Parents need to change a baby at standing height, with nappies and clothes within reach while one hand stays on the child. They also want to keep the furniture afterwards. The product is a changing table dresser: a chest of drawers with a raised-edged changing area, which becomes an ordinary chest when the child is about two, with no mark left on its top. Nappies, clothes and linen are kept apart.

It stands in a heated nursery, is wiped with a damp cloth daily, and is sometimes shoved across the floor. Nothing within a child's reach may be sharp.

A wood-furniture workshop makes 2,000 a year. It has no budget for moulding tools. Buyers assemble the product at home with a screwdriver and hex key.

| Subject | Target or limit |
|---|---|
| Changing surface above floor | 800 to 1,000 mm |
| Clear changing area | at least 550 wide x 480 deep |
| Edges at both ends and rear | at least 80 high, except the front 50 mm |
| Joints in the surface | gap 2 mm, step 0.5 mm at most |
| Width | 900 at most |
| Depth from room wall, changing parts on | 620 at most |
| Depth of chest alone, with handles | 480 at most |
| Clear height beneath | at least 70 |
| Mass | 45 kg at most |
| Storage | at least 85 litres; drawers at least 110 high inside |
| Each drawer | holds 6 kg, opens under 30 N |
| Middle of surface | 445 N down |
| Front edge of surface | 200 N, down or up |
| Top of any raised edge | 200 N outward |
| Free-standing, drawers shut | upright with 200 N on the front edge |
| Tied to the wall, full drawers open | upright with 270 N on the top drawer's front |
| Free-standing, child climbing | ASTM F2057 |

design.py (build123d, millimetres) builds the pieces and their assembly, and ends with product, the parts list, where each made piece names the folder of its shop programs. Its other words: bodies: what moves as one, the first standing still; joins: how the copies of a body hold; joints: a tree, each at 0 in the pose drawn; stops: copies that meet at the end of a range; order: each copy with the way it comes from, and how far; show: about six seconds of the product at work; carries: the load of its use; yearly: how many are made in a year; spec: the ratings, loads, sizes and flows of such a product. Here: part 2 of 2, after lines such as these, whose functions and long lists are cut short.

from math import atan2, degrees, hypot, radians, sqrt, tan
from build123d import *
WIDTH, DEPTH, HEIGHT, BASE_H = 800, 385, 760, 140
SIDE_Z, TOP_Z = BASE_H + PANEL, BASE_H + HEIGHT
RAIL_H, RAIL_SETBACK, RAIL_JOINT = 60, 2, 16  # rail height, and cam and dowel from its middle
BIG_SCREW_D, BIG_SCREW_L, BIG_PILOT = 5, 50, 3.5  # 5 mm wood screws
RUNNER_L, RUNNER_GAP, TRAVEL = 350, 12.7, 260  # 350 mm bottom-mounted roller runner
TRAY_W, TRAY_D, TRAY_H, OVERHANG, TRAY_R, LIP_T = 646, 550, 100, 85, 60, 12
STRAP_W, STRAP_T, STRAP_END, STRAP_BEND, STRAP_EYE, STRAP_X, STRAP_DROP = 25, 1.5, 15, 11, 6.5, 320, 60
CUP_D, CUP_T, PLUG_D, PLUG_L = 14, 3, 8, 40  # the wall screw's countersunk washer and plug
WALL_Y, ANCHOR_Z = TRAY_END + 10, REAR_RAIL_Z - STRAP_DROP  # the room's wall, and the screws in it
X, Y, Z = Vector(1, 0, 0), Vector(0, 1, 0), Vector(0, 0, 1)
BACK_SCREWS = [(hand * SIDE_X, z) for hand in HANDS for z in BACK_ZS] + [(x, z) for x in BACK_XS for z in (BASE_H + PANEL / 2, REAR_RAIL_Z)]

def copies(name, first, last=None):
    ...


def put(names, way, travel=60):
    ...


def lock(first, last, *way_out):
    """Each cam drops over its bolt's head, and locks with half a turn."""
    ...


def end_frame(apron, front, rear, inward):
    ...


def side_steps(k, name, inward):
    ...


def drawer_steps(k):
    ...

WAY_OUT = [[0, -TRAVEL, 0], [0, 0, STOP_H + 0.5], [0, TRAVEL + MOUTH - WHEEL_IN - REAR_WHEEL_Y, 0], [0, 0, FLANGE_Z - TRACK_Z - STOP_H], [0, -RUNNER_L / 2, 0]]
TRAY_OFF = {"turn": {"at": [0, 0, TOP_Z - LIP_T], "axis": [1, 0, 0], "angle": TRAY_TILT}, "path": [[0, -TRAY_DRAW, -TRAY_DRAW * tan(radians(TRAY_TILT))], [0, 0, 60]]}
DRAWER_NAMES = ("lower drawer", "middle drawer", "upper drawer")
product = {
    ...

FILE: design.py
    "order": [  # the chest lies on its back until the bottom's screws are in; it is given upright
        *end_frame("Short apron-1", 0, 3, X), put(copies("Long apron", 1, 2), X),
        {"group": "right end", "steps": end_frame("Short apron-2", 1, 2, -X)}, put(["@right end"], X),
        put(["Bottom-1"], Z), put(copies("Base screw", 1, 8), Z), put(copies("Carcass dowel", 1, 4), Z),
        {"group": "right side", "steps": side_steps(1, "Right", -X)},
        {"group": "rear rail", "steps": [put(["Rear rail-1"], Z), put(copies("Rail insert", 1, 4), -Y)]},
        {"group": "sides", "steps": [*side_steps(0, "Left", X), put(copies("Front rail", 1, 2) + ["Top rail-1"], X), put(["@rear rail"], X), put(["@right side"], X), *lock(5, 10)]},
        put(["@sides"], Z), put(copies("Bottom screw", 1, 4), -Z), put(copies("Carcass dowel", 5, 8) + copies("Carcass dowel", 15, 16), Z),
        {"group": "top", "steps": [put(["Top-1"], Z), put(copies("Cam bolt", 1, 4), -Z)]},
        put(["@top"], Z), *lock(1, 4, [0, 0, -RAIL_H], [0, -DEPTH, 0]),
        put(["Back-1"], Y), put(copies("Back screw", 1, len(BACK_SCREWS)), Y),
        {"group": "tray", "steps": [put(["Tray back-1"], Z), put(copies("Tray side", 1, 2), -Y), put(copies("Tray screw", 1, 4), Y),
                                    put(["Tray extension-1", "Tray batten-1"], -Z), put(copies("Tray screw", 5, 11) + copies("Barrier screw", 1, 6), -Z),
                                    put(copies("Tray insert", 1, 2) + copies("Tray tongue", 1, 3), -Z), put(copies("Tongue screw", 1, 6), -Z)]},
        {"put": ["@tray"], **TRAY_OFF}, put(copies("Tray bracket", 1, 2), Y, 100), put(copies("Tray washer", 1, 2), -Z), put(copies("Tray bolt", 1, 2), -Z),
        *[put([f"Wall strap-{k}", f"Strap buckle-{k}"], Y, 100) for k in (1, 2)], put(copies("Rear washer", 1, 4), Y, 10), put(copies("Rear bolt", 1, 4), Y, 25),
        put(copies("Wall plug", 1, 2), Y), put(copies("Wall washer", 1, 2), -Y), put(copies("Wall screw", 1, 2), -Y, 200),
        *[step for k, name in enumerate(DRAWER_NAMES) for step in (
            {"group": name, "steps": drawer_steps(k)},
            {"put": [f"@{name}"], "path": WAY_OUT})],
    ],
    "show": [{"move": {"upper drawer": TRAVEL}, "seconds": 1.2}, {"move": {"upper drawer": 0, "middle drawer": TRAVEL}, "seconds": 1.6},
             {"move": {"middle drawer": 0, "lower drawer": TRAVEL}, "seconds": 1.6}, {"move": {"lower drawer": 0}, "seconds": 1.2}],
    "carries": [{"on": ["Top-1"], "newtons": 150}, *[{"on": [f"Drawer bottom-{k}"], "newtons": 60} for k in (1, 2, 3)]],
    # The chest stands on its legs and must be anchored: without its straps, three loaded drawers pulled right out bring it to the point of tipping.
    "spec": {"size": [WIDTH, OVERHANG + WALL_Y + BIG_SCREW_L - CUP_T - STRAP_T, TOP_Z + TRAY_H], "grams": 38200,
             "loads": [{"on": "Top-1", "newtons": 445, "way": [0, 0, -1], "at": [0, DEPTH / 2, TOP_Z]},
                       {"on": "Tray extension-1", "newtons": 200, "way": [0, 0, -1], "at": [0, 10 - OVERHANG, TOP_Z]},
                       {"on": "Tray extension-1", "newtons": 200, "way": [0, 0, 1], "at": [0, 10 - OVERHANG, TOP_Z - LIP_T]}]},
}
